Hand-over after visiting a supplier of drive components whose customers build small robot arms. They want a round, ready-to-bolt robot joint drive with an open centre for their own wires and hoses, and expect to sell 300 a year.

**Work.** 19 N m continuously at 30 rpm and 49 N m at peak. With the power off it must hold 49 N m. It carries 20 kg centred on the output face, which also sees 500 N sideways and 200 N inward. Play at the link should stay under 2 arcminutes, and the position must be read in steps of 5 arcseconds or finer.

**Room.** At most 145 mm across, 155 mm long and 5 kg without cables. The passage must be at least 16 mm.

**Neighbours.** It bolts behind an aluminium wall, 300 x 300 x 15 mm, with a 104 H7 bore and six M5 threads on a 119 mm circle. The output face must stand at least 18 mm in front of the mounting face. The link has six holes for M5 on a 60 mm circle and a ring spigot 48 mm outside, 44 mm inside and 4 mm high. Another cover closes off the rear, so cables leave sideways.

**Supply.** Their existing drive gives three-phase 100 V, a switched 24 V at up to 1 A, and 5 V at up to 0.5 A. It reads incremental and commutation signals over RS-422, and a winding thermistor.

**Surroundings.** Indoors, up to 40 °C, in any attitude. No grease may reach the wires or leak out. Service staff want to reach the electronics without disturbing the cables.

**Price and making.** This is a premium component: precision comes before price, but waste does not sell. We are a precision machine shop. 300 a year will not pay for moulds or dies, and we can neither cut fine gear teeth nor wind motors.

# The design

The continuous point is small in power: 19 N m at 3.14 rad/s is 60 W. The peak of 49 N m sizes the gear, its screws and the brake. The open centre shapes everything else. I take a bore of 18 mm in a tube 20 mm outside, and every rotating piece has to fit round that.

**Torque round an open centre**

Direct drive would have no gear and no play. At an air-gap shear of 10 kPa, a rotor 100 mm across needs 121 mm of length for 19 N m. A stator 140 mm outside and that long weighs about 7 kg, so it fails on mass before it has a brake.

A motor beside the gear fails on width: even a solid-shaft motor of about 60 mm next to an 88 mm gear makes 148 mm, before any housing.

So motor and gear share the axis, at 100:1 and 3,000 rpm. Two planetary stages of 10:1 need a ring nine times the sun. A sun round my tube is about 28 mm, which makes the ring 252 mm. Three stages would fit across, but bring three sets of tooth play. A strain wave set does it in one stage with very little play. I buy a size 25 set with a short cup, 62 mm across and hollow.

Through a mesh of 90%, 19 N m asks 0.21 N m of the motor. I estimate another 0.28 N m of cold drag in gear, seals and bearings, so 0.49 N m in all. The bought frameless motor gives 0.55 N m rated and 1.2 N m peak. At 49 N m it needs 0.82 N m, and about 1.02 while speeding up.

Position is read on the motor shaft. On the output, 5 arcseconds would need 64,800 lines; on the motor, 1,000 lines x 4 x 100 gives 400,000 counts, or 3.2 arcseconds. The price is that gear wind-up goes unseen, and the arm must find its home after power-up.

**Carrying the link and keeping the gear true**

Two thin 60 mm ball bearings take 20 mm of length plus a distance between them. One cross roller bearing, 60 x 90 x 13 mm, does the work of both. With the joint on its side, the payload's 196 N adds to the 500 N, 23 mm in front of the bearing's centre: 696 N x 0.023 m = 16 N m. Four M3 screws of about 2 kN each press the seal cover on its outer ring. The ring lifts only at 8,000 N x 0.042 m / 2 = 168 N m.

A single barrel would save joints, but its seats face both ways and need two chuckings. I split the housing into rings, so that each gear pilot is cut in one chucking with its bearing's seat. The gear's outer ring, the circular spline, has two collars: one sits in the flange housing, the other on the motor housing, each with 0.01 mm of play, turned to the measured part. The gear housing between them centres nothing, and the dowels only set the angle.

Inside the unit, peak torque passes two screwed joints. At the cup, eight M4 on a 35 mm circle must carry 49 / 0.0175 = 2,800 N; at 5,750 N each and a friction of 0.15 they hold 6,900 N. At the circular spline, eight M4 on 80 mm carry 1,225 N and hold 4,500 N.

The housings are aluminium 6061, turned from bar or tube and then milled, because this volume pays for no casting die and steel would weigh nearly three times as much. The output ring and motor shaft are 42CrMo4. The shaft's journals are ground in one holding. It runs in a 6806 in front and a 6805 behind, which floats on a wave washer. Pressed 1.65 mm at 63 N/mm, the washer gives 104 N, against an estimated 62 N of gear thrust. After another 0.25 mm it lies flat and stops the rotor, with 0.25 mm still left between code disc and read head.

**Holding with the power off**

Even with linings at a radius of 60 mm, a brake on the output would need 49 / (2 x 0.06 x 0.3) = 1,360 N of springs, and a large magnet to lift them. On the motor shaft the gear helps. Three springs of 5.1 N/mm, pressed 2.75 mm, give 42 N. On two linings at a radius of 25.5 mm and a friction of 0.3 that is about 0.64 N m, or 64 N m at the output. Springs 1.5 mm longer would hold 100 N m, but if the linings grip at 0.45, an emergency stop would then send about 149 N m into the gear, and the cup's screws hold only 6,900 N x 0.0175 m = 121 N m by friction. The shorter springs send about 97 N m, before any drag.

The lined disc slides on four flats of the shaft. Three stainless spacers set the 0.2 mm stroke and take the armature's torque. Their feet stand 0.05 mm proud of the poles, so the armature never closes on the iron. The flat steel pieces are laser-cut and ground. The coil draws 0.42 A at 24 V.

**Wires, grease and heat**

A chromed stainless sleeve, bonded in the output ring, turns with the link and guards the user's wires. Three lip seals and five O-rings shut the grease in, and a fourth lip closes the rear cover to the sleeve. The two lips that rub at motor speed are FKM, as I expect their tracks to reach 100 °C and more.

Two 7.5 mm cables leave sideways through a slit grommet and are clamped to the brake case, not to the rear cover. Three screws free the cover and the cables stay put. A ring-shaped board on three posts carries the RS-422 drivers. A nylon guard, printed because a mould would not pay, keeps the looms off the code disc.

Once the grease is warm and the drag has fallen, I expect the unit to take in 155 W and give 60, so 95 W becomes heat. I estimate that the flange warms by 31 K on the customer's wall.

**Putting it together**

The brake is built and gauged on the bench, then screwed into its case. The rotor goes down through it, and the motor housing follows on a guide that holds the 0.4 mm air gap against the magnets. The wave generator, the gear's input, goes on the shaft. The output, its bearing, the cup and the circular spline are built into the flange housing and greased. The two halves slide together while the motor turns slowly, and four long M4 screws tie them. Encoder, wiring and rear cover come last. The encoder hub is turned to match the motor's poles before it is locked.

**Against the brief**

- Rated and peak torque at 30 rpm: met by calculation for the motor and the screws; the drag is to be tested, and the gear's own rating confirmed with its supplier.
- Holding 49 N m: met, about 64 N m at the linings' lowest friction.
- Link loads: met at the bearing's clamping, 16 against 168 N m with the joint on its side; hanging down, the 20 kg pull with 196 N against 8 kN. The 200 N inward press the output ring's shoulder onto the bearing. The bearing's life is to be tested.
- Play under 2 arcminutes: to be tested.
- Position step: met, 3.2 arcseconds against 5.
- Size: met, 128 of 145 mm across and 140 of 155 mm long. Passage: met, 18 mm against 16.
- Mass: met on an estimate of 4.0 kg against 5.
- Wall and link: met. The flange has a 103.98 mm collar and six 5.5 mm holes on 119 mm, the output six M5 on 60 mm. The output face stands 21 mm forward, against 18. The recess is 4.5 mm deep and its screw heads end at 42 mm, inside the ring spigot; a solid spigot would not fit.
- Supply: met, 0.42 of 1 A at 24 V and 0.4 of 0.5 A at 5 V. Incremental and commutation signals leave over RS-422, and the winding has a thermistor.
- Continuous duty at 40 °C: to be tested on the real wall, with the sleeve's heat on the user's wires.
- Grease tightness: to be tested in every attitude.
- Access to the electronics: met for the drive's cables, which stay clamped while three screws free the cover. It slides back along the user's wires, so those need slack.
- Price: not costed; made and bought pieces must be priced for 300 a year before release.

Some weak spots remain, and the first two stay open until they are cured. The brake has no hand release. With the power off nobody could free a person pinned by the arm, so every joint needs a 24 V battery with a hold-to-run button and a lead that fits the brake's plug. This isn't in the model yet; how hard the joint is to push then, and how its load is propped, has to be tested. If the linings grip at 0.45, an emergency stop could send up to about 97 N m into the gear. Cold, the 0.28 N m of drag can add 28 N m at the cup. That makes 125 N m, or 139 N m if the mesh loses its tenth backward too, more than the 121 N m its screws hold by friction. The joint must change: ten M4 on the same circle would hold 151 N m, if the gear's supplier agrees. Stops from speed need testing too, also cold. The brake's hot coil pulls an estimated 125 N, but only 80 N once the linings have worn by 0.1 mm, against 45 N of springs. Taking the brake out means removing the encoder hub and setting it to the poles again. The gear is greased for life and has no filling port.

design.py (build123d, millimetres) builds the pieces and their assembly, and ends with product, the parts list, where each made piece names the folder of its shop programs. Its other words: bodies: what moves as one, the first standing still; joins: how the copies of a body hold; joints: a tree, each at 0 in the pose drawn; after: joints that move first; stops: copies that meet at the end of a range; couples: gears, screws, belts and cables; springs: their two ends; cables: drawn only; order: each copy with the way it comes from, and how far; show: about six seconds of the product at work; part_of: the larger machine; yearly: how many are made in a year; spec: the ratings, loads, sizes and flows of such a product; drives: what moves each axis; tools: tool points with their payload; unit: two parts of one bought reducer or screw. Part 1 of 2:

FILE: design.py
"""Hollow-shaft rotary servo actuator: AC servo motor, brake, encoder, 100:1 strain wave gear and cross roller output bearing."""

import math
from collections import namedtuple

from build123d import *


Pattern = namedtuple("Pattern", "circle count first")  # pitch circle, number of holes, angle of the first

# Shop standards
PITCH = {2.5: 0.45, 3: 0.5, 4: 0.7, 5: 0.8}
CLEAR = {2.5: 2.9, 3: 3.4, 4: 4.5, 5: 5.5}
COUNTERBORE = {3: 6.2, 4: 7.5}
SINK_M3 = 6.8  # ISO 10642
POINT = 118  # drill point
GAUGED, SLIP, EASY, BOND = 0.01, 0.03, 0.08, 0.04  # play off the shaft: the gear's and the brake case's pilots (turned to the measured part), encoder hub, other spigots, bonded seats
LEAD, EDGE = 0.5, 0.3  # lead-in chamfer, broken edge
DOWEL, DOWEL_L, DOWEL_TIGHT, DOWEL_FREE, DOWEL_LOOSE = 3, 10, 2.98, 3.02, 3.2
DOWEL_DEPTH, DOWEL_ROOM = 5, 5.5
DOWEL_SLOT = 3.6  # length of the radial slot in each spline: the pilot centres, and the dowel only clocks
CORD, GLAND = 1, 1.4  # each O-ring lies in a corner, squeezed 18% by a chamfer
NIP = 0.3  # gap at a face that must not touch before its neighbour does
SEAL_GRIP, GROMMET_GRIP = 0.2, 0.5  # rubber's oversize in its seat
# All screws but the earth's take thread locker. No screw hole opens into the greased room
# Tightening, N m: M4 4.6 in steel and 3 in aluminium; M3 1.2; set screws, rear cover and board 0.5; M2.5 on plastic 0.15

# Outside; Z_ is a height above the rear face
CAN_D, WAIST_D, GEAR_D, FLANGE_D, COLLAR_D, BOSS_D, OUTPUT_D = 102, 94, 107, 128, 104, 87, 70
Z_CASE, Z_MOTOR, Z_WAIST, Z_CONE, Z_GEAR = 27, 52, 57, 75.5, 82
Z_FLANGE, Z_COLLAR, Z_COVER, Z_SHOULDER, Z_BOSS, Z_TOP = 106, 119, 126, 131.5, 134.5, 140
RIM_R, WAIST_R, BOSS_EDGE = 1, 3, 1
MOUNT_PILOT, COVER_D = COLLAR_D - 0.02, COLLAR_D - 0.2  # the collar is h7; the cover stays clear of the frame's bore
OUTPUT_SEAL, Z_OUTPUT_SEAL = (OUTPUT_D, 80, 5), 127.5  # sunk 2 in the boss
MOUNT_HOLES = Pattern(119, 6, 0)
COVER_SCREWS = Pattern(97, 4, 45)
OUTPUT_HOLES, OUTPUT_THREAD = Pattern(60, 6, 22), 7
OUTPUT_SCREWS = Pattern(35, 8, OUTPUT_HOLES.first + 15)
RECESS_D, Z_RECESS = 48, 135.5
STATOR_SCREWS, STATOR_SINK = {3: (240, 66.5), 4: (320, 73)}, LEAD  # thread: angle, height

# Output bearing and sleeve
# Both rings are of one piece and need no clamping to keep their preload. The seal cover, 8 thick over the outer ring, holds it with 8 kN:
# 110 MPa in the cover, and 170 N m of tilting moment before the ring lifts
ROLLER_BORE, ROLLER_OD, ROLLER_W, Z_ROLLER = 60, 90, 13, 110.5  # CRBH 6013
Z_ROLLER_TOP, Z_RING_FOOT = Z_ROLLER + ROLLER_W, Z_ROLLER + 1.5
FLANGE_BORE, ROLLER_RELIEF, COVER_BORE = 83, 0.7, 77
CLAMP_OD, CLAMP_ID, Z_CLAMP = 68, 44, 107
CLAMP_SCREWS, CLAMP_THREAD = Pattern(53, 6, OUTPUT_HOLES.first + 30), 6
OUTPUT_DOWEL = Pattern(OUTPUT_SCREWS.circle, 1, OUTPUT_SCREWS.first + 22.5)
BORE, SLEEVE_D, Z_SLEEVE, Z_SLEEVE_TOP = 18, 20, 0.5, 134.5
MOUTH_R, SLEEVE_TAPER = 0.4, (0.6, 1.1)  # the rear end: rounded for the user's wires, and 15 degrees outside for the seals' lips
COVER_THREAD = 7.5

# Strain wave gear, size 25 with the short cup
# The circular spline's upper collar sits in the flange housing, and its lower one on the motor housing. Each of these pilots is cut in one
# chucking with its bearing's seat, so plug and cup each run within 0.02 of the spline. An O-ring on each collar shuts the grease in,
# 2 from the cup's wall; the spline, tie and flange screws all lie outside them
RATIO = 100
SPLINE_D, SPLINE_BORE, SPLINE_W, Z_SPLINE = 88, 63.4, 10, 88.5
SPLINE_PILOT, SPLINE_SEAT = 70, 66  # the collars, outside and inside
Z_SPLINE_TOP, Z_SPLINE_FOOT, Z_SPLINE_COLLAR = Z_SPLINE + SPLINE_W, Z_GEAR + NIP, 105
CUP_ID, CUP_OD, CUP_TEETH_D, CUP_BOSS_D, CUP_BORE, CUP_THREAD = 61.3, 62, 63.2, 43, SLEEVE_D + 0.2, 7.5
Z_CUP, Z_CUP_BOSS = 105.5, 116.5
Z_WAVE, WAVE_W = 89.5, 7.5
Z_WAVE_TOP = Z_WAVE + WAVE_W
KEY_W, KEY_L, KEY_DEPTH, KEY_ROOM, Z_KEY = 3, 6, 1.8, 1.4, 93  # DIN 6885 A; the keyway's depth in the shaft and in the plug
CLIP_ROOT, CLIP_GROOVE, CLIP_T, CLIP_OD = 26.6, 1.6, 1.5, 33  # DIN 471 for 28
GEAR_BORE, GEAR_FLOOR_BORE, Z_GEAR_FLOOR = 90, SPLINE_PILOT + 0.6, Z_SPLINE - 0.5

# Screw circles of the housings
TIE_SCREWS, Z_TIE = Pattern(85, 4, 20), 27.5
CASE_SCREWS, Z_CASE_SCREW, CASE_THREAD = Pattern(TIE_SCREWS.circle, 2, 45), 29.5, 11
CASE_DOWEL, CASE_DOWEL_L = Pattern(TIE_SCREWS.circle, 1, 335), 24  # loose in the motor housing: it clocks, and the pilot centres the rear bearing
MOTOR_DOWEL = Pattern(TIE_SCREWS.circle, 1, 65)  # loose in the motor housing: it clocks, and the spline centres
FLANGE_SCREWS, Z_FLANGE_SCREW, FLANGE_THREAD = Pattern(COVER_SCREWS.circle, 6, 35), 86.5, 11.5
FLANGE_DOWEL = Pattern(FLANGE_SCREWS.circle, 1, 65)
SPLINE_SCREWS, SPLINE_THREAD = Pattern(80, 8, 42.5), 7.2
SPLINE_DOWEL = Pattern(SPLINE_SCREWS.circle, 1, 155)
REAR_SCREWS, Z_REAR_SCREW = Pattern(84, 3, 10), 3.2

# Motor
STATOR_OD, STATOR_ID, STACK, Z_STATOR, WINDING_H = 76, 48, 17, 58.5, 3.5
Z_STATOR_TOP = Z_STATOR + STACK
AIR_GAP, YOKE_ID, YOKE_OD, BAND_T = 0.4, 36, 41.6, 0.2
POLES, POLE_ARC, MAGNET_L = 10, 32, STACK - 1  # separate segments under a band, so that the warm steel puts no hoop stress in them
ROTOR_D = STATOR_ID - 2 * AIR_GAP
FRONT_BEARING, Z_FRONT_BEARING = (30, 42, 7), 76  # 6806
REAR_BEARING, Z_REAR_BEARING = (25, 37, 7), 28  # 6805; its seals keep brake dust and grease from the encoder
FRONT_SEAT, REAR_SEAT = FRONT_BEARING[1] + GAUGED, REAR_BEARING[1] + 0.02  # H6, and G6 in which the rear bearing floats
SEAT_CORNER = 0.25  # radius in the front seat: the 6806's own corner clears it, and the ring lies on the shoulder
Z_REAR_SHOULDER = Z_REAR_BEARING + REAR_BEARING[2]
# The wave washer's 100 N hold the rotor against the front bearing's shoulder, and the rear inner ring against the shaft's.
# Pressed flat, it is the rotor's rearward stop: under a braking gear's thrust or a knock, the code disc stays clear of the read head
WASHER, END_FLOAT = (29.5, 36.5, 0.5), 0.25
Z_WASHER = Z_REAR_BEARING - WASHER[2] - END_FLOAT
SHAFT_SEAL, Z_SHAFT_SEAL = (30, 37, 4), 83.5
NOSE_SEAL, REAR_SEAL, Z_REAR_SEAL = (SLEEVE_D, 26, 4), (SLEEVE_D, 28, 4), 1
CAN_ID, Z_MOTOR_SPIGOT = 96, 49.5
Z_MOTOR_PILOT, MOTOR_HUB, Z_MOTOR_HUB = 87.5, (33, 43), 88.5
WINDING_ROOM, Z_WALL, Z_WINDING_ROOM = (48, 69), 76.5, 80
LEAD_NOTCH_W, LEAD_NOTCH_L, LEAD_NOTCH_R, Z_LEAD_NOTCH, CORNER_R = 10, 12, 45, 58, 2.5
SHAFT_BORE, TAIL_D, NECK_D, NOSE_D, Z_TAIL, Z_NOSE = 21, 24, 28, 28, 16, 104
SQUARE_D, SQUARE, SQUARE_R, Z_SQUARE, Z_SQUARE_FULL, Z_SQUARE_TOP = 35, 30, 0.75, 43, 46.5, 53.5  # a cone leads the flats into the disc
RELIEF_W, RELIEF = 1.1, 0.3  # run-out for the grinding wheel

# Brake
# 42 N of springs on two linings at a radius of 25.5 hold 64 N m at the output at the linings' least friction of 0.3, 1.3 times the peak torque.
# At their highest, 0.45, a stop sends 97 N m into the gear; the cup's screws hold 121 by friction.
# Hot, the coil pulls 125 N, and 80 N once the linings have worn by 0.1. The armature lands on the feet of the stainless spacers,
# which stand proud of the poles by the residual gap: the iron's remanence then keeps no more than 12 N
Z_FLOOR, Z_FLOOR_TOP, FLOOR_BORE = 25, 35, 29
CORE_OD, CORE_ID, Z_CORE, CORE_H = 76, 33, 34, 10
BEARING_FLOAT = 0.5  # room for the rear bearing to float under the core
COIL_ID, COIL_OD, COIL_DEPTH = 48, 60, 8
COIL_NOTCH_W, COIL_NOTCH_DEPTH, COIL_LEADS = 5, 3.5, 92
STROKE, PLATE_T, PLATE_ID, PLATE_OD = 0.2, 3, 38, 75
LINING_ID, LINING_D, LINING_T, BOND_LINE = 42, 59, 0.8, 0.05  # the linings come ground to +-0.02
CARRIER_T, CARRIER_PLAY, CARRIER_CORNER = 1.3, 0.2, 4
LINED_T = CARRIER_T + 2 * (BOND_LINE + LINING_T)  # held to +-0.02: the linings' epoxy cures in a press that closes on stops
SPACER_D, SPACER_PLAY, SPACER_L = 5.2, 0.3, STROKE + PLATE_T + LINED_T
SPACER_BORE, SPACER_SEAT, SEAT_DEPTH, RESIDUAL = 3.2, 6.5, 3, 0.05
Z_CORE_TOP = Z_CORE + CORE_H
Z_SPACER, Z_LIFTED = Z_CORE_TOP - SEAT_DEPTH, Z_CORE_TOP + RESIDUAL
Z_ARMATURE = Z_LIFTED + STROKE
Z_CARRIER = Z_ARMATURE + PLATE_T + LINING_T + BOND_LINE
Z_PLATE = Z_LIFTED + SPACER_L
BRAKE_SCREWS, BRAKE_SPRINGS, HEAD_DEPTH = Pattern(68, 3, 20), Pattern(68, 3, 80), 3.2
CORE_SCREWS, CORE_THREAD = Pattern(BRAKE_SCREWS.circle, 3, 45), 5.5
SPRING_D, SPRING_WIRE, SPRING_COILS, SPRING_FREE = 5, 0.7, 6, 11
POCKET_D, POCKET_DEPTH = 5.3, 8
SPRING_L = POCKET_DEPTH + RESIDUAL + STROKE

# Encoder, board and wiring
REAR_FLOOR = 5
HUB_D, HUB_PILOT, Z_HUB, Z_HUB_SCREW, Z_HUB_TOP = 36, 28, 16, 21.5, 24.5
HUB_SCREWS = (150, 270)  # on the round shaft, so that the disc can be set to the motor's poles; the hub is pushed home against the rear bearing
DISC_D, DISC_T, Z_DISC = 47, 1, 17.5
UNDERCUT_W = 0.5  # at the foot of the hub's pilot, so that the glass lies flat on the shoulder; it also takes the spare glue
Z_UNDERCUT = Z_DISC + DISC_T - UNDERCUT_W
HEAD_ANGLE, HEAD_R, HEAD_W, Z_HEAD, HEAD_SLOT = 45, (19, 36), 24, 14, 2
HEAD_SCREWS, HEAD_DOWELS, HEAD_DOWEL_L = [(32, -8.5), (32, 8.5)], [(26, -8), (26, 8)], 8  # outward, sideways
GUARD_D, GUARD_BORE, GUARD_H, GUARD_WALL, GUARD_PLAY = 53, 31, 10, 1.5, 0.4
GUARD_SCREWS, ARM_W, ARM_T = Pattern(61, REAR_SCREWS.count, REAR_SCREWS.first), 6, 2
TUBE_D, TUBE_BORE, TUBE_L, HOOK_R = 6.8, 3.8, 19, 34
LOOM_R, Z_LOOM = 36.3, 19  # the wires' way, between the board's posts and the guard's tubes
BOARD_OD, BOARD_ID, BOARD_T, BOARD_HOLE, POST_L = 70, 26, 1.6, 3.2, 15
POSTS, FLOOR_THREAD = Pattern(61, 3, 115), 6
Z_BOARD_TOP = Z_FLOOR - POST_L
SIGNAL_ANGLE, SIGNAL_POLES, SENSOR_ANGLE, SENSOR_POLES = 275, 14, 320, 8
HEADER_R, HEADER_PITCH, HEADER_H = 30, 1.25, 4.25  # JST GH
SOCKET_ANGLE, SOCKET_R, SOCKET_W, SOCKET_T, SOCKET_EAR = 80, 42, 13, 7, 1.5
SOCKET_SCREWS = [(SOCKET_R, -9.2), (SOCKET_R, 9.2)]
Z_SHROUD, Z_POWER_PLUG, CONTACT_GRIP = 19, 12.5, 0.04
EARTH, LUG_T, LUG_L, LUG_TURN = Pattern(61, 1, 95), 0.8, 8, -90
EARTH_WASHER = (3.2, 6, 0.4)  # DIN 6798 A, teeth not drawn
EXIT_ANGLE, CABLE_D, CABLE_OFFSET, CABLE_SQUEEZE = 165, 7.5, 7.5, 0.9
Z_CABLE, Z_CLAMPED = Z_FLOOR - CABLE_D / 2, Z_FLOOR - (CABLE_D - CABLE_SQUEEZE) / 2
SADDLE_R, SADDLE_T, SADDLE_L, SADDLE_H = 38.5, 7, 37, 11
RIB_H, RIB_W, RIB_GAP = 0.8, 1.2, 2.6  # two cross ribs a seat leave 85% of the cable's section, and 92% of one 0.3 under size
SADDLE_SCREWS = [(SADDLE_R, -15), (SADDLE_R, 15)]
NOTCH_W, Z_NOTCH, GROMMET_LIP = 26, 15.5, 1.5

# Plugs at the cables' ends: where the wires enter, and the lean of the plug
ENCODER_PLUG = Location((-108, 80, 133), (0, -34, 0))
MOTOR_PLUG = Location((-82, 70, 17), (0, 90, 0))
BRAKE_PLUG = Location((-85, 76, 35), (0, 125, 0))

UP = (Align.CENTER, Align.CENTER, Align.MIN)
DOWN = (Align.CENTER, Align.CENTER, Align.MAX)


def groove(d, z, width, depth):
    """The corners of a groove in the diameter d, from z upward."""
    return [(d, z), (d - 2 * depth, z), (d - 2 * depth, z + width), (d, z + width)]


def relief(d, z):
    """The corners of a wheel's run-out in the journal d, above the shoulder at z."""
    return groove(d, z, RELIEF_W, RELIEF)[1:]


# Sections of the turned pieces: (diameter, height, chamfer; a radius if negative), up the outside and down the bore
REAR_COVER = [
    (SLEEVE_D + 2, 0, EDGE), (CAN_D, 0, LEAD), (CAN_D, Z_CASE, EDGE), (CAN_ID, Z_CASE, 0.7), (CAN_ID, REAR_FLOOR),
    (REAR_SEAL[1], REAR_FLOOR, LEAD), (REAR_SEAL[1], Z_REAR_SEAL), (SLEEVE_D + 2, Z_REAR_SEAL)]
BRAKE_CASE = [
    (FLOOR_BORE, Z_FLOOR), (CAN_ID - EASY, Z_FLOOR, LEAD), (CAN_ID - EASY, Z_CASE), (CAN_D, Z_CASE, EDGE), (CAN_D, Z_MOTOR, EDGE),
    (CAN_ID, Z_MOTOR, LEAD), (CAN_ID, Z_FLOOR_TOP), (CORE_OD, Z_FLOOR_TOP, EDGE), (CORE_OD, Z_CORE),
    (REAR_SEAT, Z_CORE, LEAD), (REAR_SEAT, Z_WASHER), (FLOOR_BORE, Z_WASHER)]
Z_SEAL_TRACK = Z_FRONT_BEARING + FRONT_BEARING[2]
MOTOR_HOUSING = [
    (STATOR_OD, Z_MOTOR_SPIGOT, 1), (CAN_ID - GAUGED, Z_MOTOR_SPIGOT, LEAD), (CAN_ID - GAUGED, Z_MOTOR), (CAN_D, Z_MOTOR, EDGE),
    (CAN_D, Z_WAIST, -RIM_R), (WAIST_D, Z_WAIST, -RIM_R), (WAIST_D, Z_CONE, -WAIST_R), (GEAR_D, Z_GEAR - 0.8), (GEAR_D, Z_GEAR, EDGE),
    (SPLINE_SEAT - GAUGED, Z_GEAR), (SPLINE_SEAT - GAUGED, Z_MOTOR_PILOT, LEAD), (MOTOR_HUB[1], Z_MOTOR_PILOT),
    (MOTOR_HUB[1], Z_MOTOR_HUB, EDGE), (MOTOR_HUB[0], Z_MOTOR_HUB), (MOTOR_HUB[0], Z_SHAFT_SEAL + SHAFT_SEAL[2]),
    (SHAFT_SEAL[1], Z_SHAFT_SEAL + SHAFT_SEAL[2]), (SHAFT_SEAL[1], Z_SEAL_TRACK, LEAD), (FRONT_SEAT, Z_SEAL_TRACK, -SEAT_CORNER),
    (FRONT_SEAT, Z_WALL, LEAD), (WINDING_ROOM[1], Z_WALL), (WINDING_ROOM[1], Z_STATOR_TOP), (STATOR_OD, Z_STATOR_TOP)]
GEAR_HOUSING = [
    (GEAR_FLOOR_BORE, Z_GEAR, EDGE), (GEAR_D, Z_GEAR, EDGE), (GEAR_D, Z_FLANGE, EDGE), (GEAR_BORE, Z_FLANGE, 0.8),
    (GEAR_BORE, Z_GEAR_FLOOR), (GEAR_FLOOR_BORE, Z_GEAR_FLOOR, EDGE)]
FLANGE_HOUSING = [
    (SPLINE_PILOT, Z_SPLINE_TOP, GLAND), (GEAR_BORE - EASY, Z_SPLINE_TOP, 0.8), (GEAR_BORE - EASY, Z_FLANGE), (FLANGE_D, Z_FLANGE, EDGE),
    (FLANGE_D, Z_COLLAR, EDGE), (MOUNT_PILOT, Z_COLLAR), (MOUNT_PILOT, Z_COVER - NIP, LEAD), (ROLLER_OD, Z_COVER - NIP, GLAND - NIP),
    (ROLLER_OD, Z_ROLLER), (FLANGE_BORE, Z_ROLLER), (FLANGE_BORE, Z_ROLLER - ROLLER_RELIEF), (SPLINE_PILOT, Z_ROLLER - ROLLER_RELIEF, EDGE)]
SEAL_COVER = [
    (COVER_BORE, Z_ROLLER_TOP, EDGE), (ROLLER_OD - EASY, Z_ROLLER_TOP, EDGE), (ROLLER_OD - EASY, Z_COVER), (COVER_D, Z_COVER, EDGE),
    (COVER_D, Z_SHOULDER, LEAD), (BOSS_D, Z_SHOULDER), (BOSS_D, Z_BOSS, BOSS_EDGE), (OUTPUT_SEAL[1], Z_BOSS, LEAD),
    (OUTPUT_SEAL[1], Z_OUTPUT_SEAL), (COVER_BORE, Z_OUTPUT_SEAL)]
OUTPUT_RING = [
    (CUP_BOSS_D, Z_RING_FOOT, LEAD), (ROLLER_BORE, Z_RING_FOOT, 0.8), (ROLLER_BORE, Z_ROLLER_TOP), (OUTPUT_D, Z_ROLLER_TOP, EDGE),
    (OUTPUT_D, Z_TOP, 0.8), (RECESS_D, Z_TOP, LEAD), (RECESS_D, Z_RECESS), (BORE, Z_RECESS, EDGE), (BORE, Z_SLEEVE_TOP),
    (SLEEVE_D, Z_SLEEVE_TOP), (SLEEVE_D, Z_CUP_BOSS, GLAND), (CUP_BOSS_D, Z_CUP_BOSS)]
CLAMP_RING = [
    (CLAMP_ID, Z_CLAMP, EDGE), (CLAMP_OD, Z_CLAMP, EDGE), (CLAMP_OD, Z_ROLLER, EDGE), (ROLLER_BORE - EASY, Z_ROLLER),
    (ROLLER_BORE - EASY, Z_ROLLER + 1.2, EDGE), (CLAMP_ID, Z_ROLLER + 1.2, EDGE)]
SLEEVE = [
    (BORE, Z_SLEEVE, -MOUTH_R), (SLEEVE_D - BOND - SLEEVE_TAPER[0], Z_SLEEVE), (SLEEVE_D - BOND, Z_SLEEVE + SLEEVE_TAPER[1]),
    (SLEEVE_D - BOND, Z_SLEEVE_TOP, LEAD), (BORE, Z_SLEEVE_TOP)]
# The front bearing and the wave generator are lightly pressed on, the plug's seat ground to its measured bore; a key and a circlip hold the plug.
# The seal's track and the nose's end lie 0.1 under these seats, and let both pass
REAR_JOURNAL, FRONT_JOURNAL, SEAL_TRACK = REAR_BEARING[0] - 0.01, FRONT_BEARING[0] + 0.01, SHAFT_SEAL[0] - 0.1
WAVE_SEAT, NOSE_END, HUB_SEAT, Z_REAR_JOURNAL = NOSE_D + 0.01, NOSE_D - 0.1, TAIL_D - SLIP, Z_REAR_BEARING + 0.8
Z_NOSE_SEAL = Z_NOSE - NOSE_SEAL[2]  # the sleeve's seal sits in the shaft itself, so no oil passes under the wave generator
MOTOR_SHAFT = [
    (SHAFT_BORE, Z_TAIL, EDGE), (HUB_SEAT, Z_TAIL, LEAD), (HUB_SEAT, Z_REAR_BEARING), (REAR_JOURNAL, Z_REAR_JOURNAL),
    *groove(REAR_JOURNAL, Z_REAR_SHOULDER - RELIEF_W, RELIEF_W, RELIEF)[:3], (NECK_D, Z_REAR_SHOULDER, EDGE), (NECK_D, Z_SQUARE),
    (SQUARE_D, Z_SQUARE_FULL), (SQUARE_D, Z_STATOR - 2, -1), (YOKE_ID + 3, Z_STATOR - 2, EDGE), (YOKE_ID + 3, Z_STATOR, EDGE),
    (YOKE_ID - BOND, Z_STATOR), (YOKE_ID - BOND, Z_STATOR_TOP, LEAD), (33, Z_STATOR_TOP), (33, Z_FRONT_BEARING),
    *relief(FRONT_JOURNAL, Z_FRONT_BEARING), (FRONT_JOURNAL, Z_SEAL_TRACK), *relief(SEAL_TRACK, Z_SEAL_TRACK),
    (SEAL_TRACK, Z_WAVE, EDGE), *relief(WAVE_SEAT, Z_WAVE), (WAVE_SEAT, Z_WAVE_TOP), (CLIP_ROOT, Z_WAVE_TOP),
    (CLIP_ROOT, Z_WAVE_TOP + CLIP_GROOVE), (NOSE_END, Z_WAVE_TOP + CLIP_GROOVE), (NOSE_END, Z_NOSE, EDGE), (NOSE_SEAL[1], Z_NOSE, EDGE),
    (NOSE_SEAL[1], Z_NOSE_SEAL), (SHAFT_BORE, Z_NOSE_SEAL, EDGE)]
BRAKE_CORE = [
    (REAR_BEARING[1] + 4, Z_CORE), (CORE_OD - EASY, Z_CORE, EDGE), (CORE_OD - EASY, Z_CORE_TOP, EDGE), (CORE_ID, Z_CORE_TOP, EDGE),
    (CORE_ID, Z_REAR_SHOULDER + BEARING_FLOAT, EDGE), (REAR_BEARING[1] + 1, Z_REAR_SHOULDER + BEARING_FLOAT)]
BRAKE_SPACER = [
    (SPACER_BORE, Z_SPACER), (SPACER_SEAT - EASY, Z_SPACER, EDGE), (SPACER_SEAT - EASY, Z_LIFTED), (SPACER_D, Z_LIFTED),
    (SPACER_D, Z_PLATE, 0.1), (SPACER_BORE, Z_PLATE)]
ENCODER_HUB = [
    (TAIL_D, Z_HUB, EDGE), (HUB_PILOT - BOND, Z_HUB, EDGE), *groove(HUB_PILOT - BOND, Z_UNDERCUT, UNDERCUT_W, RELIEF)[:3], (HUB_D, Z_DISC + DISC_T, EDGE),
    (HUB_D, Z_HUB_TOP, EDGE), (HUB_PILOT, Z_HUB_TOP), (HUB_PILOT, Z_REAR_BEARING, EDGE), (TAIL_D, Z_REAR_BEARING, EDGE)]


def base(corners):
    """The height of a section's lowest face, which is the piece's origin."""
    return min(corner[1] for corner in corners)


def half_section(corners):
    """The sketch that a round piece is revolved from."""
    points = [(corner[0] / 2, corner[1] - base(corners)) for corner in corners]
    with BuildSketch(Plane.XZ) as sketch:
        with BuildLine():
            Polyline(*points, close=True)
        make_face()
        for point, corner in zip(points, corners):
            if len(corner) == 3:
                vertex = sketch.vertices().sort_by_distance((*point, 0))[0]
                if corner[2] > 0:
                    chamfer(vertex, corner[2])
                else:
                    fillet(vertex, -corner[2])
    return sketch.sketch


def polar(r, angle, z=0, side=0):
    """The point r outward and side sideways on the ray at this angle."""
    c, s = math.cos(math.radians(angle)), math.sin(math.radians(angle))
    return (r * c - side * s, r * s + side * c, z)


def spots(pattern):
    return [polar(pattern.circle / 2, pattern.first + 360 * k / pattern.count)[:2] for k in range(pattern.count)]


def along(angle, offsets):
    return [polar(r, angle, side=side)[:2] for r, side in offsets]


def on_top(places, z):
    """Places on a face that looks up."""
    return [Location((x, y, z)) for x, y in (spots(places) if isinstance(places, Pattern) else places)]


def beneath(places, z):
    """Places on a face that looks down."""
    return [place * Rot(180, 0, 0) for place in on_top(places, z)]


def radial(r, angle, z):
    """A place on a round wall, its z pointing outward."""
    return Location(Plane(polar(r, angle, z), z_dir=polar(1, angle)))


def at(z, angle=0, r=0):
    return Location(polar(r, angle, z), (0, 0, angle))


def over(z):
    return Location((0, 0, z), (180, 0, 0))


def point_length(d):
    return d / 2 / math.tan(math.radians(POINT / 2))


def drilled(d, depth):
    """A blind hole that ends in the drill's point."""
    Hole(d / 2, depth)
    with Locations(Location((0, 0, -depth), (180, 0, 0))):
        Cone(d / 2, 0, point_length(d), align=UP, mode=Mode.SUBTRACT)


def tapped(size, depth):
    """A blind thread, drilled three pitches deeper."""
    Hole(size / 2, depth)
    drilled(size - PITCH[size], depth + 3 * PITCH[size])


def reamed(d, depth):
    """A blind dowel hole, drilled 0.2 under its size and 1 deeper."""
    Hole(d / 2, depth)
    drilled(DOWEL - 0.2, depth + 1)


def dowel_slot(pattern, z):
    """The sketch of a slot that points at the axis: close on the dowel's sides, and clear of it at both ends."""
    with BuildSketch(Plane.XY.offset(z)) as slot:
        with PolarLocations(pattern.circle / 2, pattern.count, pattern.first):
            SlotOverall(DOWEL_SLOT, DOWEL_FREE)
    return slot.sketch


def sunk(d):
    """A 90 degree countersink, d across."""
    Cone(0, d / 2, d / 2, align=DOWN, mode=Mode.SUBTRACT)


# Made pieces

def make_rear_cover():
    with BuildPart() as cover:
        revolve(half_section(REAR_COVER), Axis.Z)
        with Locations(beneath(REAR_SCREWS, 0)):
            CounterBoreHole(CLEAR[3] / 2, COUNTERBORE[3] / 2, Z_REAR_SCREW, REAR_FLOOR)
        with Locations(Location(polar(CAN_ID / 2, EXIT_ANGLE, Z_NOTCH), (0, 0, EXIT_ANGLE))):  # cable notch
            Box(12, NOTCH_W, Z_CASE, align=UP, mode=Mode.SUBTRACT)
    return cover.part


def make_brake_case():
    floor = Z_FLOOR_TOP - Z_FLOOR
    with BuildPart() as case:
        revolve(half_section(BRAKE_CASE), Axis.Z)
        for screws, seat in ((TIE_SCREWS, Z_TIE), (CASE_SCREWS, Z_CASE_SCREW)):  # all holes of the floor
            with Locations(beneath(screws, 0)):
                CounterBoreHole(CLEAR[4] / 2, COUNTERBORE[4] / 2, seat - Z_FLOOR, floor)
        with Locations(beneath(CORE_SCREWS, 0)):
            CounterBoreHole(CLEAR[3] / 2, COUNTERBORE[3] / 2, HEAD_DEPTH, floor)
        with Locations(beneath(REAR_SCREWS, 0)):
            Hole(3 / 2, floor)
        with Locations(beneath(spots(POSTS) + spots(EARTH) + along(EXIT_ANGLE, SADDLE_SCREWS), 0)):
            tapped(3, FLOOR_THREAD)
        with Locations(beneath(along(HEAD_ANGLE, HEAD_SCREWS) + along(SOCKET_ANGLE, SOCKET_SCREWS) + spots(GUARD_SCREWS), 0)):
            tapped(2.5, FLOOR_THREAD)
        with Locations(beneath(along(HEAD_ANGLE, HEAD_DOWELS), 0)):
            reamed(DOWEL_TIGHT, DOWEL_DEPTH)
        with Locations(beneath(CASE_DOWEL, 0)):
            Hole(DOWEL_TIGHT / 2, floor)
        with BuildSketch():
            with Locations(polar(SOCKET_R, SOCKET_ANGLE)):
                RectangleRounded(SOCKET_T, SOCKET_W, CORNER_R, rotation=SOCKET_ANGLE)
        extrude(amount=floor, mode=Mode.SUBTRACT)
    return case.part


def make_motor_housing():
    z0 = base(MOTOR_HOUSING)
    with BuildPart() as housing:
        revolve(half_section(MOTOR_HOUSING), Axis.Z)
        with BuildSketch(Plane.XY.offset(Z_WALL - z0)):  # room for the end windings
            Circle(WINDING_ROOM[1] / 2)
            Circle(WINDING_ROOM[0] / 2, mode=Mode.SUBTRACT)
        extrude(amount=Z_WINDING_ROOM - Z_WALL, mode=Mode.SUBTRACT)
        with BuildSketch():  # way for the motor leads
            with Locations(polar(LEAD_NOTCH_R - LEAD_NOTCH_L / 2, SOCKET_ANGLE)):
                RectangleRounded(LEAD_NOTCH_L, LEAD_NOTCH_W, CORNER_R, rotation=SOCKET_ANGLE)
        extrude(amount=Z_LEAD_NOTCH - z0, mode=Mode.SUBTRACT)
        with Locations(beneath(TIE_SCREWS, 0)):
            Hole(CLEAR[4] / 2, Z_GEAR - z0)
        with Locations(beneath(CASE_SCREWS, 0)):
            tapped(4, CASE_THREAD)
        with Locations(beneath(CASE_DOWEL, 0)):
            drilled(DOWEL_LOOSE, DOWEL_ROOM)
        with Locations(on_top(MOTOR_DOWEL, Z_GEAR - z0)):
            drilled(DOWEL_LOOSE, DOWEL_ROOM)
        for size, (angle, z) in STATOR_SCREWS.items():
            with Locations(radial(WAIST_D / 2, angle, z - z0)):
                Hole(size / 2, (WAIST_D - STATOR_OD) / 2 + 1)
            with Locations(radial(WAIST_D / 2 + 1, angle, z - z0)):
                sunk(size + 2 * (STATOR_SINK + 1))
    return housing.part


def make_gear_housing():
    height, floor = Z_FLANGE - Z_GEAR, Z_GEAR_FLOOR - Z_GEAR
    with BuildPart() as housing:
        revolve(half_section(GEAR_HOUSING), Axis.Z)
        with Locations(beneath(FLANGE_SCREWS, 0)):  # all holes
            CounterBoreHole(CLEAR[4] / 2, COUNTERBORE[4] / 2, Z_FLANGE_SCREW - Z_GEAR, height)
        with Locations(beneath(SPLINE_SCREWS, 0)):  # room for their heads
            Hole(COUNTERBORE[4] / 2, floor)
        with Locations(beneath(TIE_SCREWS, 0)):
            Hole(4 / 2, floor)
        with Locations(beneath(MOTOR_DOWEL, 0)):
            Hole(DOWEL_TIGHT / 2, floor)
        with Locations(on_top(FLANGE_DOWEL, height)):
            reamed(DOWEL_TIGHT, DOWEL_DEPTH)
    return housing.part


def make_flange_housing():
    z0 = base(FLANGE_HOUSING)
    with BuildPart() as housing:
        revolve(half_section(FLANGE_HOUSING), Axis.Z)
        with Locations(on_top(MOUNT_HOLES, Z_COLLAR - z0)):
            CounterSinkHole(CLEAR[5] / 2, CLEAR[5] / 2 + EDGE, Z_COLLAR - Z_FLANGE, 90)
        with Locations(on_top(COVER_SCREWS, Z_COVER - NIP - z0)):
            tapped(3, COVER_THREAD)
        with Locations(beneath(FLANGE_SCREWS, Z_FLANGE - z0)):
            tapped(4, FLANGE_THREAD)
        with Locations(beneath(FLANGE_DOWEL, Z_FLANGE - z0)):
            reamed(DOWEL_FREE, DOWEL_ROOM)
        with Locations(beneath(SPLINE_SCREWS, 0)):
            tapped(4, SPLINE_THREAD)
        with Locations(beneath(SPLINE_DOWEL, 0)):
            reamed(DOWEL_TIGHT, DOWEL_DEPTH)
    return housing.part


def make_seal_cover():
    with BuildPart() as cover:
        revolve(half_section(SEAL_COVER), Axis.Z)
        with Locations(on_top(COVER_SCREWS, Z_SHOULDER - base(SEAL_COVER))):
            Hole(CLEAR[3] / 2, Z_SHOULDER - Z_COVER)
    return cover.part


def make_output_ring():
    z0 = base(OUTPUT_RING)
    with BuildPart() as ring:
        revolve(half_section(OUTPUT_RING), Axis.Z)
        with Locations(on_top(OUTPUT_HOLES, Z_TOP - z0)):
            tapped(5, OUTPUT_THREAD)
            sunk(5 + EDGE)
        with Locations(on_top(OUTPUT_SCREWS, Z_RECESS - z0)):
            Hole(CLEAR[4] / 2, Z_RECESS - Z_CUP_BOSS)
        with Locations(beneath(CLAMP_SCREWS, 0)):
            tapped(3, CLAMP_THREAD)
        with Locations(beneath(OUTPUT_DOWEL, Z_CUP_BOSS - z0)):
            reamed(DOWEL_TIGHT, DOWEL_DEPTH)
    return ring.part


def make_clamp_ring():
    with BuildPart() as ring:
        revolve(half_section(CLAMP_RING), Axis.Z)
        with Locations(beneath(CLAMP_SCREWS, 0)):
            CounterSinkHole(CLEAR[3] / 2, SINK_M3 / 2, Z_RING_FOOT - Z_CLAMP, 90)
    return ring.part


def make_sleeve():
    with BuildPart() as sleeve:
        revolve(half_section(SLEEVE), Axis.Z)
    return sleeve.part


def make_motor_shaft():
    with BuildPart() as shaft:
        revolve(half_section(MOTOR_SHAFT), Axis.Z)
        with BuildSketch(Plane.XZ, Plane.YZ):  # four flats drive the friction disc
            with Locations((-SQUARE, Z_SQUARE - Z_TAIL), (SQUARE, Z_SQUARE - Z_TAIL)):
                RectangleRounded(SQUARE, 2 * (Z_SQUARE_TOP - Z_SQUARE), SQUARE_R)
        extrude(amount=SQUARE_D, both=True, mode=Mode.SUBTRACT)
        with BuildSketch(Plane.YZ.offset(NOSE_D / 2 - KEY_DEPTH)):  # keyseat for the wave generator
            with Locations((0, Z_KEY - Z_TAIL)):
                SlotOverall(KEY_L, KEY_W, rotation=90)
        extrude(amount=KEY_W, mode=Mode.SUBTRACT)
    return shaft.part


def make_brake_core():
    with BuildPart() as core:
        revolve(half_section(BRAKE_CORE), Axis.Z)
        with BuildSketch(Plane.XY.offset(CORE_H)):
            Circle(COIL_OD / 2)
            Circle(COIL_ID / 2, mode=Mode.SUBTRACT)
        extrude(amount=-COIL_DEPTH, mode=Mode.SUBTRACT)
        with Locations(Location(polar((CORE_OD + COIL_OD) / 4, COIL_LEADS, CORE_H), (0, 0, COIL_LEADS))):
            Box(12, COIL_NOTCH_W, COIL_NOTCH_DEPTH, align=DOWN, mode=Mode.SUBTRACT)
        with Locations(on_top(BRAKE_SPRINGS, CORE_H)):
            Hole(POCKET_D / 2, POCKET_DEPTH)
        with Locations(on_top(BRAKE_SCREWS, CORE_H)):
            Hole(SPACER_SEAT / 2, SEAT_DEPTH)
        with Locations(beneath(BRAKE_SCREWS, 0)):
            CounterBoreHole(CLEAR[3] / 2, COUNTERBORE[3] / 2, HEAD_DEPTH, CORE_H)
        with Locations(beneath(CORE_SCREWS, 0)):
            tapped(3, CORE_THREAD)
    return core.part


def make_armature():
    with BuildPart() as armature:
        with BuildSketch():
            Circle(CORE_OD / 2)
            Circle(PLATE_ID / 2, mode=Mode.SUBTRACT)
            with PolarLocations(BRAKE_SCREWS.circle / 2 + SPACER_D / 2, BRAKE_SCREWS.count, BRAKE_SCREWS.first):
                SlotCenterToCenter(SPACER_D, SPACER_D + SPACER_PLAY, mode=Mode.SUBTRACT)
        extrude(amount=PLATE_T)
    return armature.part


def make_brake_plate():
    with BuildPart() as plate:
        with BuildSketch():
            Circle(PLATE_OD / 2)
            Circle(PLATE_ID / 2, mode=Mode.SUBTRACT)
        extrude(amount=PLATE_T)
        with Locations(on_top(BRAKE_SCREWS, PLATE_T)):
            Hole(3 / 2, PLATE_T)
    return plate.part


def make_friction_disc():
    """The steel carrier of the two linings."""
    with BuildPart() as disc:
        with BuildSketch():
            Circle(LINING_D / 2)
            RectangleRounded(SQUARE + CARRIER_PLAY, SQUARE + CARRIER_PLAY, CARRIER_CORNER, mode=Mode.SUBTRACT)
        extrude(amount=CARRIER_T)
    return disc.part


def make_brake_spacer():
    with BuildPart() as spacer:
        revolve(half_section(BRAKE_SPACER), Axis.Z)
    return spacer.part


def make_brake_spring():
    return make_ring(SPRING_D - 2 * SPRING_WIRE, SPRING_D, SPRING_L)


def make_encoder_hub():
    with BuildPart() as hub:
        revolve(half_section(ENCODER_HUB), Axis.Z)
        with Locations([radial(HUB_D / 2, angle, Z_HUB_SCREW - Z_HUB) for angle in HUB_SCREWS]):
            Hole(3 / 2, (HUB_D - TAIL_D) / 2 + 1)
    return hub.part


def make_disc_guard():
    """A cup round the code disc, on three arms. Each arm ends in a tube round a rear screw, with a hook that holds the wires.
    Its origin lies on the face that meets the brake case."""
    reach, root = REAR_SCREWS.circle / 2, GUARD_D / 2 - 1
    outward = (Align.MIN, Align.CENTER, Align.MAX)
    with BuildPart() as guard:
        Cylinder(GUARD_D / 2, GUARD_H, align=DOWN)
        Cylinder(GUARD_D / 2 - GUARD_WALL, GUARD_H - GUARD_WALL, align=DOWN, mode=Mode.SUBTRACT)
        Hole(GUARD_BORE / 2, GUARD_H)
        with PolarLocations(root, REAR_SCREWS.count, REAR_SCREWS.first):
            Box(reach - root, ARM_W, ARM_T, align=outward)
            with Locations((HOOK_R - root, 0, -GUARD_H)):
                Box(reach - HOOK_R, ARM_W, GUARD_WALL, align=outward)
        with Locations(on_top(REAR_SCREWS, 0)):
            Cylinder(TUBE_D / 2, TUBE_L, align=DOWN)
            Hole(TUBE_BORE / 2, TUBE_L)
        with Locations(on_top(GUARD_SCREWS, 0)):
            Hole(CLEAR[2.5] / 2, ARM_T)
        with Locations(at(0, HEAD_ANGLE, HEAD_R[0] - GUARD_PLAY)):  # window for the read head
            Box(GUARD_D, HEAD_W + 2 * GUARD_PLAY, GUARD_H, align=outward, mode=Mode.SUBTRACT)
    return guard.part


def make_cable_clamp():
    """Its origin lies on the face that meets the brake case; the cables run along x."""
    seats, depth = [(-CABLE_OFFSET, 0), (CABLE_OFFSET, 0)], CABLE_D - CABLE_SQUEEZE
    with BuildPart() as clamp:
        with BuildSketch(Plane.YZ):
            Rectangle(SADDLE_L, SADDLE_H, align=(Align.CENTER, Align.MAX))
            with Locations(seats):
                SlotOverall(2 * depth, CABLE_D, rotation=90, mode=Mode.SUBTRACT)
        extrude(amount=SADDLE_T / 2, both=True)
        with BuildSketch(Plane.YZ.offset(RIB_GAP / 2), Plane.YZ.offset(-RIB_GAP / 2 - RIB_W)):  # ribs
            Rectangle(SADDLE_L, SADDLE_H, align=(Align.CENTER, Align.MAX))
            with Locations(seats):
                SlotOverall(2 * (depth - RIB_H), CABLE_D, rotation=90, mode=Mode.SUBTRACT)
        extrude(amount=RIB_W)
        with Locations([(0, side, 0) for _, side in SADDLE_SCREWS]):
            Hole(CLEAR[3] / 2, SADDLE_H)
    return clamp.part


def make_signal_board():
    with BuildPart() as board:
        with BuildSketch():
            Circle(BOARD_OD / 2)
            Circle(BOARD_ID / 2, mode=Mode.SUBTRACT)
            with Locations(spots(POSTS)):
                Circle(BOARD_HOLE / 2, mode=Mode.SUBTRACT)
        extrude(amount=BOARD_T)
    return board.part


# Bought units

def make_ring(bore, outside, width):
    with BuildPart() as ring:
        with BuildSketch():
            Circle(outside / 2)
            Circle(bore / 2, mode=Mode.SUBTRACT)
        extrude(amount=width)
    return ring.part


def make_circular_spline():
    """Its 202 teeth are not drawn"""
    pilot = SPLINE_PILOT - GAUGED
    with BuildPart() as spline:
        revolve(half_section([
            (SPLINE_SEAT, Z_SPLINE_FOOT, GLAND - NIP), (pilot, Z_SPLINE_FOOT, EDGE), (pilot, Z_SPLINE), (SPLINE_D, Z_SPLINE, EDGE),
            (SPLINE_D, Z_SPLINE_TOP, EDGE), (pilot, Z_SPLINE_TOP), (pilot, Z_SPLINE_COLLAR, LEAD), (SPLINE_SEAT, Z_SPLINE_COLLAR, LEAD),
            (SPLINE_SEAT, Z_SPLINE_TOP), (SPLINE_BORE, Z_SPLINE_TOP, LEAD), (SPLINE_BORE, Z_SPLINE), (SPLINE_SEAT, Z_SPLINE)]), Axis.Z)
        with Locations(on_top(SPLINE_SCREWS, Z_SPLINE_TOP - Z_SPLINE_FOOT)):
            Hole(CLEAR[4] / 2, SPLINE_W)
        extrude(dowel_slot(SPLINE_DOWEL, Z_SPLINE_TOP - Z_SPLINE_FOOT), amount=-SPLINE_W, mode=Mode.SUBTRACT)
        chamfer(spline.edges(Select.LAST).group_by(Axis.Z)[-1], EDGE)
    return spline.part


def make_flexspline():
    """The holes in its boss are blind. Its 200 teeth are drawn as a plain band"""
    boss = CUP_BOSS_D - GAUGED
    with BuildPart() as cup:
        revolve(half_section([
            (CUP_ID, Z_SPLINE), (CUP_TEETH_D, Z_SPLINE, EDGE), (CUP_TEETH_D, Z_SPLINE_TOP), (CUP_OD, Z_SPLINE_TOP + 1.5),
            (CUP_OD, Z_CUP + 0.5), (boss, Z_CUP + 0.5), (boss, Z_CUP_BOSS, GLAND), (CUP_BORE, Z_CUP_BOSS),
            (CUP_BORE, Z_CUP, LEAD), (CUP_ID, Z_CUP)]), Axis.Z)
        for d, radius in ((CUP_ID, 1.1), (CUP_OD, 1.5)):  # the diaphragm's bend
            fillet(cup.edges().filter_by(GeomType.CIRCLE).filter_by(lambda edge: abs(2 * edge.radius - d) < 0.01).sort_by(Axis.Z)[-1], radius)
        with Locations(on_top(OUTPUT_SCREWS, Z_CUP_BOSS - Z_SPLINE)):
            tapped(4, CUP_THREAD)
        extrude(dowel_slot(OUTPUT_DOWEL, Z_CUP_BOSS - Z_SPLINE), amount=-DOWEL_ROOM, mode=Mode.SUBTRACT)
        chamfer(cup.edges(Select.LAST).group_by(Axis.Z)[-1], EDGE)
    return cup.part


def make_wave_generator():
    """The plug in its thin ball bearing; the ellipse of 0.3 is drawn round"""
    outside = CUP_ID - 0.04
    with BuildPart() as wave:
        revolve(half_section([(NOSE_D, 0, EDGE), (49, 0, EDGE), (49, WAVE_W, EDGE), (NOSE_D, WAVE_W, EDGE)]), Axis.Z)
        revolve(half_section([(57.5, 0), (outside, 0, EDGE), (outside, WAVE_W, LEAD), (57.5, WAVE_W)]), Axis.Z)
        with Locations((0, 0, WAVE_W / 2)):
            with PolarLocations(53.25 / 2, 23):
                Sphere(5.5 / 2, rotation=(0, 90, 0))
        with Locations(on_top(Pattern(40, 12, 15), WAVE_W)):
            Hole(4 / 2, WAVE_W)
        Box(NOSE_D / 2 + KEY_ROOM, KEY_W + GAUGED, WAVE_W, align=(Align.MIN, Align.CENTER, Align.MIN), mode=Mode.SUBTRACT)
    return wave.part


def make_key():
    with BuildPart() as key:
        with BuildSketch(Plane.YZ):
            SlotOverall(KEY_L, KEY_W, rotation=90)
        extrude(amount=KEY_W)
    return key.part


def make_circlip():
    with BuildPart() as clip:
        with BuildSketch():
            Circle(CLIP_OD / 2)
            with PolarLocations(CLIP_OD / 2 - 0.7, 2, -11, 44):
                Circle(2.2)
                Circle(1, mode=Mode.SUBTRACT)
            Circle(CLIP_ROOT / 2, mode=Mode.SUBTRACT)
            Rectangle(CLIP_OD, 1.4, align=(Align.MIN, Align.CENTER), mode=Mode.SUBTRACT)
        extrude(amount=CLIP_T)
    return clip.part


def make_roller_ring(outer):
    """A ring of the cross roller bearing; the rollers go with the inner one."""
    pitch, mid = (ROLLER_BORE + ROLLER_OD) / 2, ROLLER_W / 2
    seat, way, vee = (ROLLER_OD, 1, 4.1) if outer else (ROLLER_BORE, -1, 3.8)
    with BuildPart() as ring:
        revolve(half_section([(seat, 0, 0.6), (pitch + way, 0), (pitch + way, mid - vee + 0.5), (pitch + 2 * way * vee, mid),
                              (pitch + way, mid + vee - 0.5), (pitch + way, ROLLER_W), (seat, ROLLER_W, 0.6)]), Axis.Z)
        if not outer:
            with Locations((0, 0, mid)):
                for lean, first in ((45, 0), (-45, 10)):
                    with PolarLocations(pitch / 2, 18, first):
                        Cylinder(5.6 / 2, 5.2, rotation=(0, lean, 0))
    return ring.part


def make_bearing_ring(size, outer):
    bore, outside, width = size
    land = bore + 0.32 * (outside - bore)
    corners = ([(land + 0.5, 0), (outside, 0, EDGE), (outside, width, EDGE), (land + 0.5, width)] if outer
               else [(bore, 0, EDGE), (land, 0), (land, width), (bore, width, EDGE)])
    with BuildPart() as ring:
        revolve(half_section(corners), Axis.Z)
    return ring.part


def make_lip_seal(size):
    """Open toward z = 0. Drawn free: the lip 0.15 inside the shaft, the jacket oversize for its bore."""
    shaft, outside, width = size[0], size[1] + SEAL_GRIP, size[2]
    wall = 0.3 * (outside - shaft)
    with BuildPart() as seal:
        revolve(half_section([
            (outside - wall, 0), (outside, 0, EDGE), (outside, width, EDGE), (shaft + 0.6, width), (shaft + 0.6, 0.55 * width),
            (shaft - 0.3, 0.3 * width), (shaft + 0.8, 0.1 * width), (shaft + 1.2 * wall, 0.1 * width), (shaft + 1.2 * wall, width - 1),
            (outside - wall, width - 1)]), Axis.Z)
    return seal.part


def make_o_ring(bore):
    with BuildPart() as ring:
        Torus((bore + CORD) / 2, CORD / 2)
    return ring.part


def make_wave_washer():
    """Three waves, as pressed between the floor and the rear bearing."""
    (bore, outside, thick), steps, height = WASHER, 36, Z_REAR_BEARING - Z_WASHER
    with BuildPart() as washer:
        for half in (0, steps // 2):
            for k in range(half, half + steps // 2 + 1):
                angle = 360 * k / steps
                z = height / 2 + (height - thick + 0.2) / 2 * math.cos(math.radians(3 * angle))
                with BuildSketch(Plane(polar((bore + outside) / 4, angle, z), x_dir=polar(1, angle), z_dir=polar(1, angle + 90))):
                    Rectangle((outside - bore) / 2, thick)
            loft(ruled=True)
    return washer.part


def make_magnet():
    """One pole; its origin is on the actuator's axis."""
    inside, outside = YOKE_OD + BOND, ROTOR_D - 2 * BAND_T
    with BuildPart() as magnet:
        revolve(half_section([(inside, 0), (outside, 0), (outside, MAGNET_L), (inside, MAGNET_L)]), Axis.Z, POLE_ARC)
    return magnet.part


def make_rotor_band():
    """Its front end is rolled in, and leads the rotor into the stator."""
    inside, draw = ROTOR_D - 2 * BAND_T, 1.5
    with BuildPart() as band:
        revolve(half_section([(inside, 0), (ROTOR_D, 0), (ROTOR_D, MAGNET_L), (ROTOR_D - draw, STACK), (inside - draw, STACK), (inside, MAGNET_L)]), Axis.Z)
    return band.part


def make_stator_core():
    with BuildPart() as core:
        with BuildSketch():
            Circle(STATOR_ID / 2 + 1.2)
            with PolarLocations(STATOR_ID / 2, 12, 15):
                Rectangle(4, 2, mode=Mode.SUBTRACT)
            with PolarLocations(30, 12):
                Rectangle(11, 5)
            Circle(STATOR_ID / 2, mode=Mode.SUBTRACT)
        extrude(amount=STACK)
        add(make_ring(68, STATOR_OD - BOND, STACK))
    return core.part

def make_stator_winding():
    """Twelve coils on the teeth, joined by their connection ring."""
    with BuildPart() as winding:
        with BuildSketch([Plane(polar(25.5, 30 * k, STACK / 2), x_dir=polar(1, 30 * k + 90), z_dir=polar(1, 30 * k)) for k in range(12)]):
            RectangleRounded(12, STACK + 2 * WINDING_H, 3)
            Rectangle(5, STACK, mode=Mode.SUBTRACT)
        extrude(amount=7.5)
        with Locations((0, 0, -WINDING_H + 0.5)):
            add(make_ring(60, 64, 1.5))
    return winding.part


def make_read_head():
    """LED above the slot, detector below it; its origin is on the actuator's axis. Two grooves run onto the dowels and end against them."""
    height, middle = Z_FLOOR - Z_HEAD, Z_DISC + DISC_T / 2 - Z_HEAD
    with BuildPart() as head:
        with Locations((sum(HEAD_R) / 2, 0, 0)):
            Box(HEAD_R[1] - HEAD_R[0], HEAD_W, height, align=UP)
        with Locations((0, 0, middle)):
            Cylinder(DISC_D / 2 + 1, HEAD_SLOT, mode=Mode.SUBTRACT)
        chamfer(head.edges().filter_by(Axis.Y).group_by(Axis.X)[0].filter_by_position(Axis.Z, middle - HEAD_SLOT, middle + HEAD_SLOT), LEAD)
        with BuildSketch(Plane.XY.offset(height)):
            for r, side in HEAD_DOWELS:
                with Locations((r - HEAD_W / 2, side)):
                    SlotCenterToCenter(HEAD_W, DOWEL_FREE)
                with Locations((HEAD_R[0], side)):
                    RegularPolygon(DOWEL_FREE / 2 + LEAD, 4)
        extrude(amount=DOWEL_DEPTH - HEAD_DOWEL_L - LEAD, mode=Mode.SUBTRACT)
        with Locations(beneath(HEAD_SCREWS, 0)):
            Hole(CLEAR[2.5] / 2, height)
    return head.part


def make_header(poles):
    """JST GH side-entry socket, its mouth toward +x."""
    width = (poles - 1) * HEADER_PITCH
    with BuildPart() as header:
        with Locations((0.4, 0, 0)):
            Box(4, width + 4.5, HEADER_H, align=UP)
        with Locations((1.4, 0, 0.6)):
            Box(4, width + 2.5, 3, align=UP, mode=Mode.SUBTRACT)
    return header.part


def make_header_plug(poles):
    width = (poles - 1) * HEADER_PITCH
    with BuildPart() as plug:
        with Locations((2.25, 0, 0.6)):
            Box(5.7, width + 2.5 + CONTACT_GRIP, 3, align=UP)
        chamfer(plug.edges().group_by(Axis.X)[0], EDGE)
        with Locations((4, 0, 3.6)):
            Box(2.2, 5, 1.2, align=UP)
    return plug.part


def make_power_socket():
    """Feed-through for motor, thermistor and brake; z = 0 is the face of its flange, and a rib keys the plug."""
    with BuildPart() as socket:
        with BuildSketch(Plane.XY.offset(Z_SHROUD - Z_FLOOR)):
            RectangleRounded(SOCKET_T - 0.2, SOCKET_W - 0.2, CORNER_R)
        extrude(amount=Z_FLOOR_TOP - Z_SHROUD)
        with BuildSketch():
            RectangleRounded(SOCKET_T, 24, CORNER_R)
            with Locations([(r - SOCKET_R, side) for r, side in SOCKET_SCREWS]):
                Circle(CLEAR[2.5] / 2, mode=Mode.SUBTRACT)
        extrude(amount=-SOCKET_EAR)
        extrude(power_key().moved(Location((0, 0, Z_SHROUD - Z_FLOOR))), amount=4.5, mode=Mode.SUBTRACT)
    return socket.part


def power_key(grip=0):
    with BuildSketch() as key:
        RectangleRounded(SOCKET_T - 2 + grip, SOCKET_W - 2 + grip, 1.5)
        with Locations((SOCKET_T / 2 - 1, 2)):
            Rectangle(1.2, 1, mode=Mode.SUBTRACT)
    return key.sketch


def make_power_plug():
    with BuildPart() as plug:
        Box(SOCKET_T, SOCKET_W, Z_SHROUD - Z_POWER_PLUG, align=DOWN)
        chamfer(plug.edges().filter_by(Axis.Z), 1)
        extrude(power_key(CONTACT_GRIP), amount=4)
    return plug.part


def make_earth_lug():
    with BuildPart() as lug:
        with BuildSketch():
            Circle(5.6 / 2)
            Rectangle(5, 2.4, align=(Align.MIN, Align.CENTER))
            Circle(3.2 / 2, mode=Mode.SUBTRACT)
        extrude(amount=-LUG_T)
        with Locations((LUG_L - 2, 0, -1.4)):
            Cylinder(1.3, 4, rotation=(0, 90, 0))
    return lug.part


def make_post():
    with BuildPart() as post:
        with BuildSketch():
            RegularPolygon(5.5 / 2, 6, major_radius=False)
        extrude(amount=POST_L)
        Cylinder(3 / 2, 5, align=DOWN)
        with Locations((0, 0, POST_L)):
            Hole(3 / 2, 7)
    return post.part


def make_grommet():
    """Drawn free; the rear cover's notch squeezes it onto the cables and the brake case. Its origin is on the actuator's axis."""
    with BuildPart() as grommet:
        with Locations((0, 0, -GROMMET_GRIP / 2)):
            add(make_ring(CAN_ID, CAN_D, Z_CASE - Z_NOTCH + GROMMET_GRIP))
        Box(CAN_D, NOTCH_W + GROMMET_GRIP, CAN_D, align=(Align.MIN, Align.CENTER, Align.CENTER), mode=Mode.INTERSECT)
        with BuildSketch(Plane.XY.offset(-GROMMET_LIP)):
            Circle(CAN_ID / 2)
            Circle(CAN_ID / 2 - GROMMET_LIP, mode=Mode.SUBTRACT)
            Rectangle(CAN_D, NOTCH_W + 2 * GROMMET_LIP, align=(Align.MIN, Align.CENTER), mode=Mode.INTERSECT)
        extrude(amount=Z_FLOOR - 2 - Z_NOTCH + GROMMET_LIP)
        with BuildSketch(Plane.XY.offset(-GROMMET_LIP)):
            Circle(CAN_D / 2 + 1)
            Circle(CAN_D / 2, mode=Mode.SUBTRACT)
            Rectangle(CAN_D, NOTCH_W + 2 * GROMMET_LIP, align=(Align.MIN, Align.CENTER), mode=Mode.INTERSECT)
        extrude(amount=Z_CASE - Z_NOTCH + GROMMET_LIP)
        with Locations([Location((CAN_D / 2 + 2, side, Z_CABLE - Z_NOTCH), (0, 90, 0)) for side in (-CABLE_OFFSET, CABLE_OFFSET)]):
            Hole((CABLE_D - GROMMET_GRIP) / 2, 12)
    return grommet.part


def make_encoder_plug():
    """Two rows of ten; the wires enter at z = 0."""
    with BuildPart() as plug:
        Box(27, 7, 4, align=UP)
        with Locations((0, 0, 3)):
            Box(29, 8, 9, align=UP)
        chamfer(plug.edges().group_by(Axis.Z)[-1], LEAD)
        with Locations((0, 4.5, 3)):  # latch
            Box(6, 1.6, 8, align=UP)
        with Locations((0, 0, 12)):
            with GridLocations(2.5, 3, 10, 2):
                Box(1.6, 1.6, 6, align=DOWN, mode=Mode.SUBTRACT)
    return plug.part


def make_cable_plug(columns, rows, pitch, length):
    """A latching nylon plug; the wires enter at z = 0."""
    with BuildPart() as plug:
        Box(columns * pitch + 2, rows * pitch + 2, length / 2, align=UP)
        fillet(plug.edges().filter_by(Axis.Z), 1)
        with Locations((0, 0, length / 2)):
            with GridLocations(pitch, pitch, columns, rows):
                Box(pitch - 0.6, pitch - 0.6, length / 2, align=UP)
                Cylinder(pitch / 4, length / 2, align=UP, mode=Mode.SUBTRACT)
        with Locations((0, rows * pitch / 2 + 1.3, 1)):  # latch
            Box(pitch, 1, 0.7 * length, align=UP)
    return plug.part


def hex_socket(key, depth):
    with BuildSketch() as hexagon:
        RegularPolygon(key / 2, 6, major_radius=False)
    return Solid.extrude(hexagon.face(), (0, 0, -depth))


def shank(size, length):
    Cylinder(size / 2, length - 0.12 * size, align=DOWN)
    with Locations((0, 0, -length)):
        Cone(0.38 * size, size / 2, 0.12 * size, align=UP)


def make_cap_screw(size, length):
    head, key = {2.5: (4.5, 2), 3: (5.5, 2.5), 4: (7, 3)}[size]  # ISO 4762
    with BuildPart() as screw:
        Cylinder(head / 2, size, align=UP)
        chamfer(screw.edges().sort_by(Axis.Z)[-1], size / 10)
        shank(size, length)
        with Locations((0, 0, size)):
            add(hex_socket(key, 0.55 * size), mode=Mode.SUBTRACT)
    return screw.part


def make_countersunk_screw(length):
    with BuildPart() as screw:
        Cone(3 / 2, 6.72 / 2, 1.86, align=DOWN)  # ISO 10642 M3
        shank(3, length)
        add(hex_socket(2, 1.3), mode=Mode.SUBTRACT)
    return screw.part


def make_set_screw(size, length):
    with BuildPart() as screw:
        shank(size, length)
        add(hex_socket(size / 2, size / 2), mode=Mode.SUBTRACT)  # ISO 4026
    return screw.part


def make_dowel(length):
    with BuildPart() as dowel:
        Cylinder(DOWEL / 2, length, align=UP)
        chamfer(dowel.edges().filter_by(GeomType.CIRCLE), EDGE)
    return dowel.part


if __name__ == "__main__":
    m4x30, dowel, spring, spacer, post = make_cap_screw(4, 30), make_dowel(DOWEL_L), make_brake_spring(), make_brake_spacer(), make_post()
    m4x16, m4x25, m4x60, m3x6, m3x10, m3x12, m3x16, m3x30, m25x6, m25x16 = (make_cap_screw(*size) for size in (
        (4, 16), (4, 25), (4, 60), (3, 6), (3, 10), (3, 12), (3, 16), (3, 30), (2.5, 6), (2.5, 16)))
    countersunk, hub_screw, head_dowel = make_countersunk_screw(10), make_set_screw(3, 6), make_dowel(HEAD_DOWEL_L)
    magnet, lining, squeezed = make_magnet(), make_ring(LINING_ID, LINING_D, LINING_T), 0.42 * CORD
    assembly = Compound(children=[
        at(Z_FLOOR) * make_brake_case(),  # Brake case-1
        at(0) * make_rear_cover(),  # Rear cover-1
        at(Z_MOTOR_SPIGOT) * make_motor_housing(),  # Motor housing-1
        at(Z_GEAR) * make_gear_housing(),  # Gear housing-1
        at(Z_SPLINE_TOP) * make_flange_housing(),  # Flange housing-1
        at(Z_ROLLER_TOP) * make_seal_cover(),  # Seal cover-1
        at(Z_RING_FOOT) * make_output_ring(),  # Output ring-1
        at(Z_CLAMP) * make_clamp_ring(),  # Clamp ring-1
        at(Z_SLEEVE) * make_sleeve(),  # Sleeve-1
        at(Z_ROLLER) * make_roller_ring(outer=False),  # Output bearing inner ring-1
        at(Z_ROLLER) * make_roller_ring(outer=True),  # Output bearing outer ring-1
        at(Z_SPLINE_FOOT) * make_circular_spline(),  # Circular spline-1
        at(Z_SPLINE) * make_flexspline(),  # Flexspline-1
        at(Z_WAVE) * make_wave_generator(),  # Wave generator-1
        at(Z_KEY, 0, NOSE_D / 2 - KEY_DEPTH) * make_key(),  # Key-1
        at(Z_WAVE_TOP, 180) * make_circlip(),  # Circlip-1
        at(Z_TAIL) * make_motor_shaft(),  # Motor shaft-1
        at(Z_STATOR) * make_ring(YOKE_ID, YOKE_OD, STACK),  # Rotor yoke-1
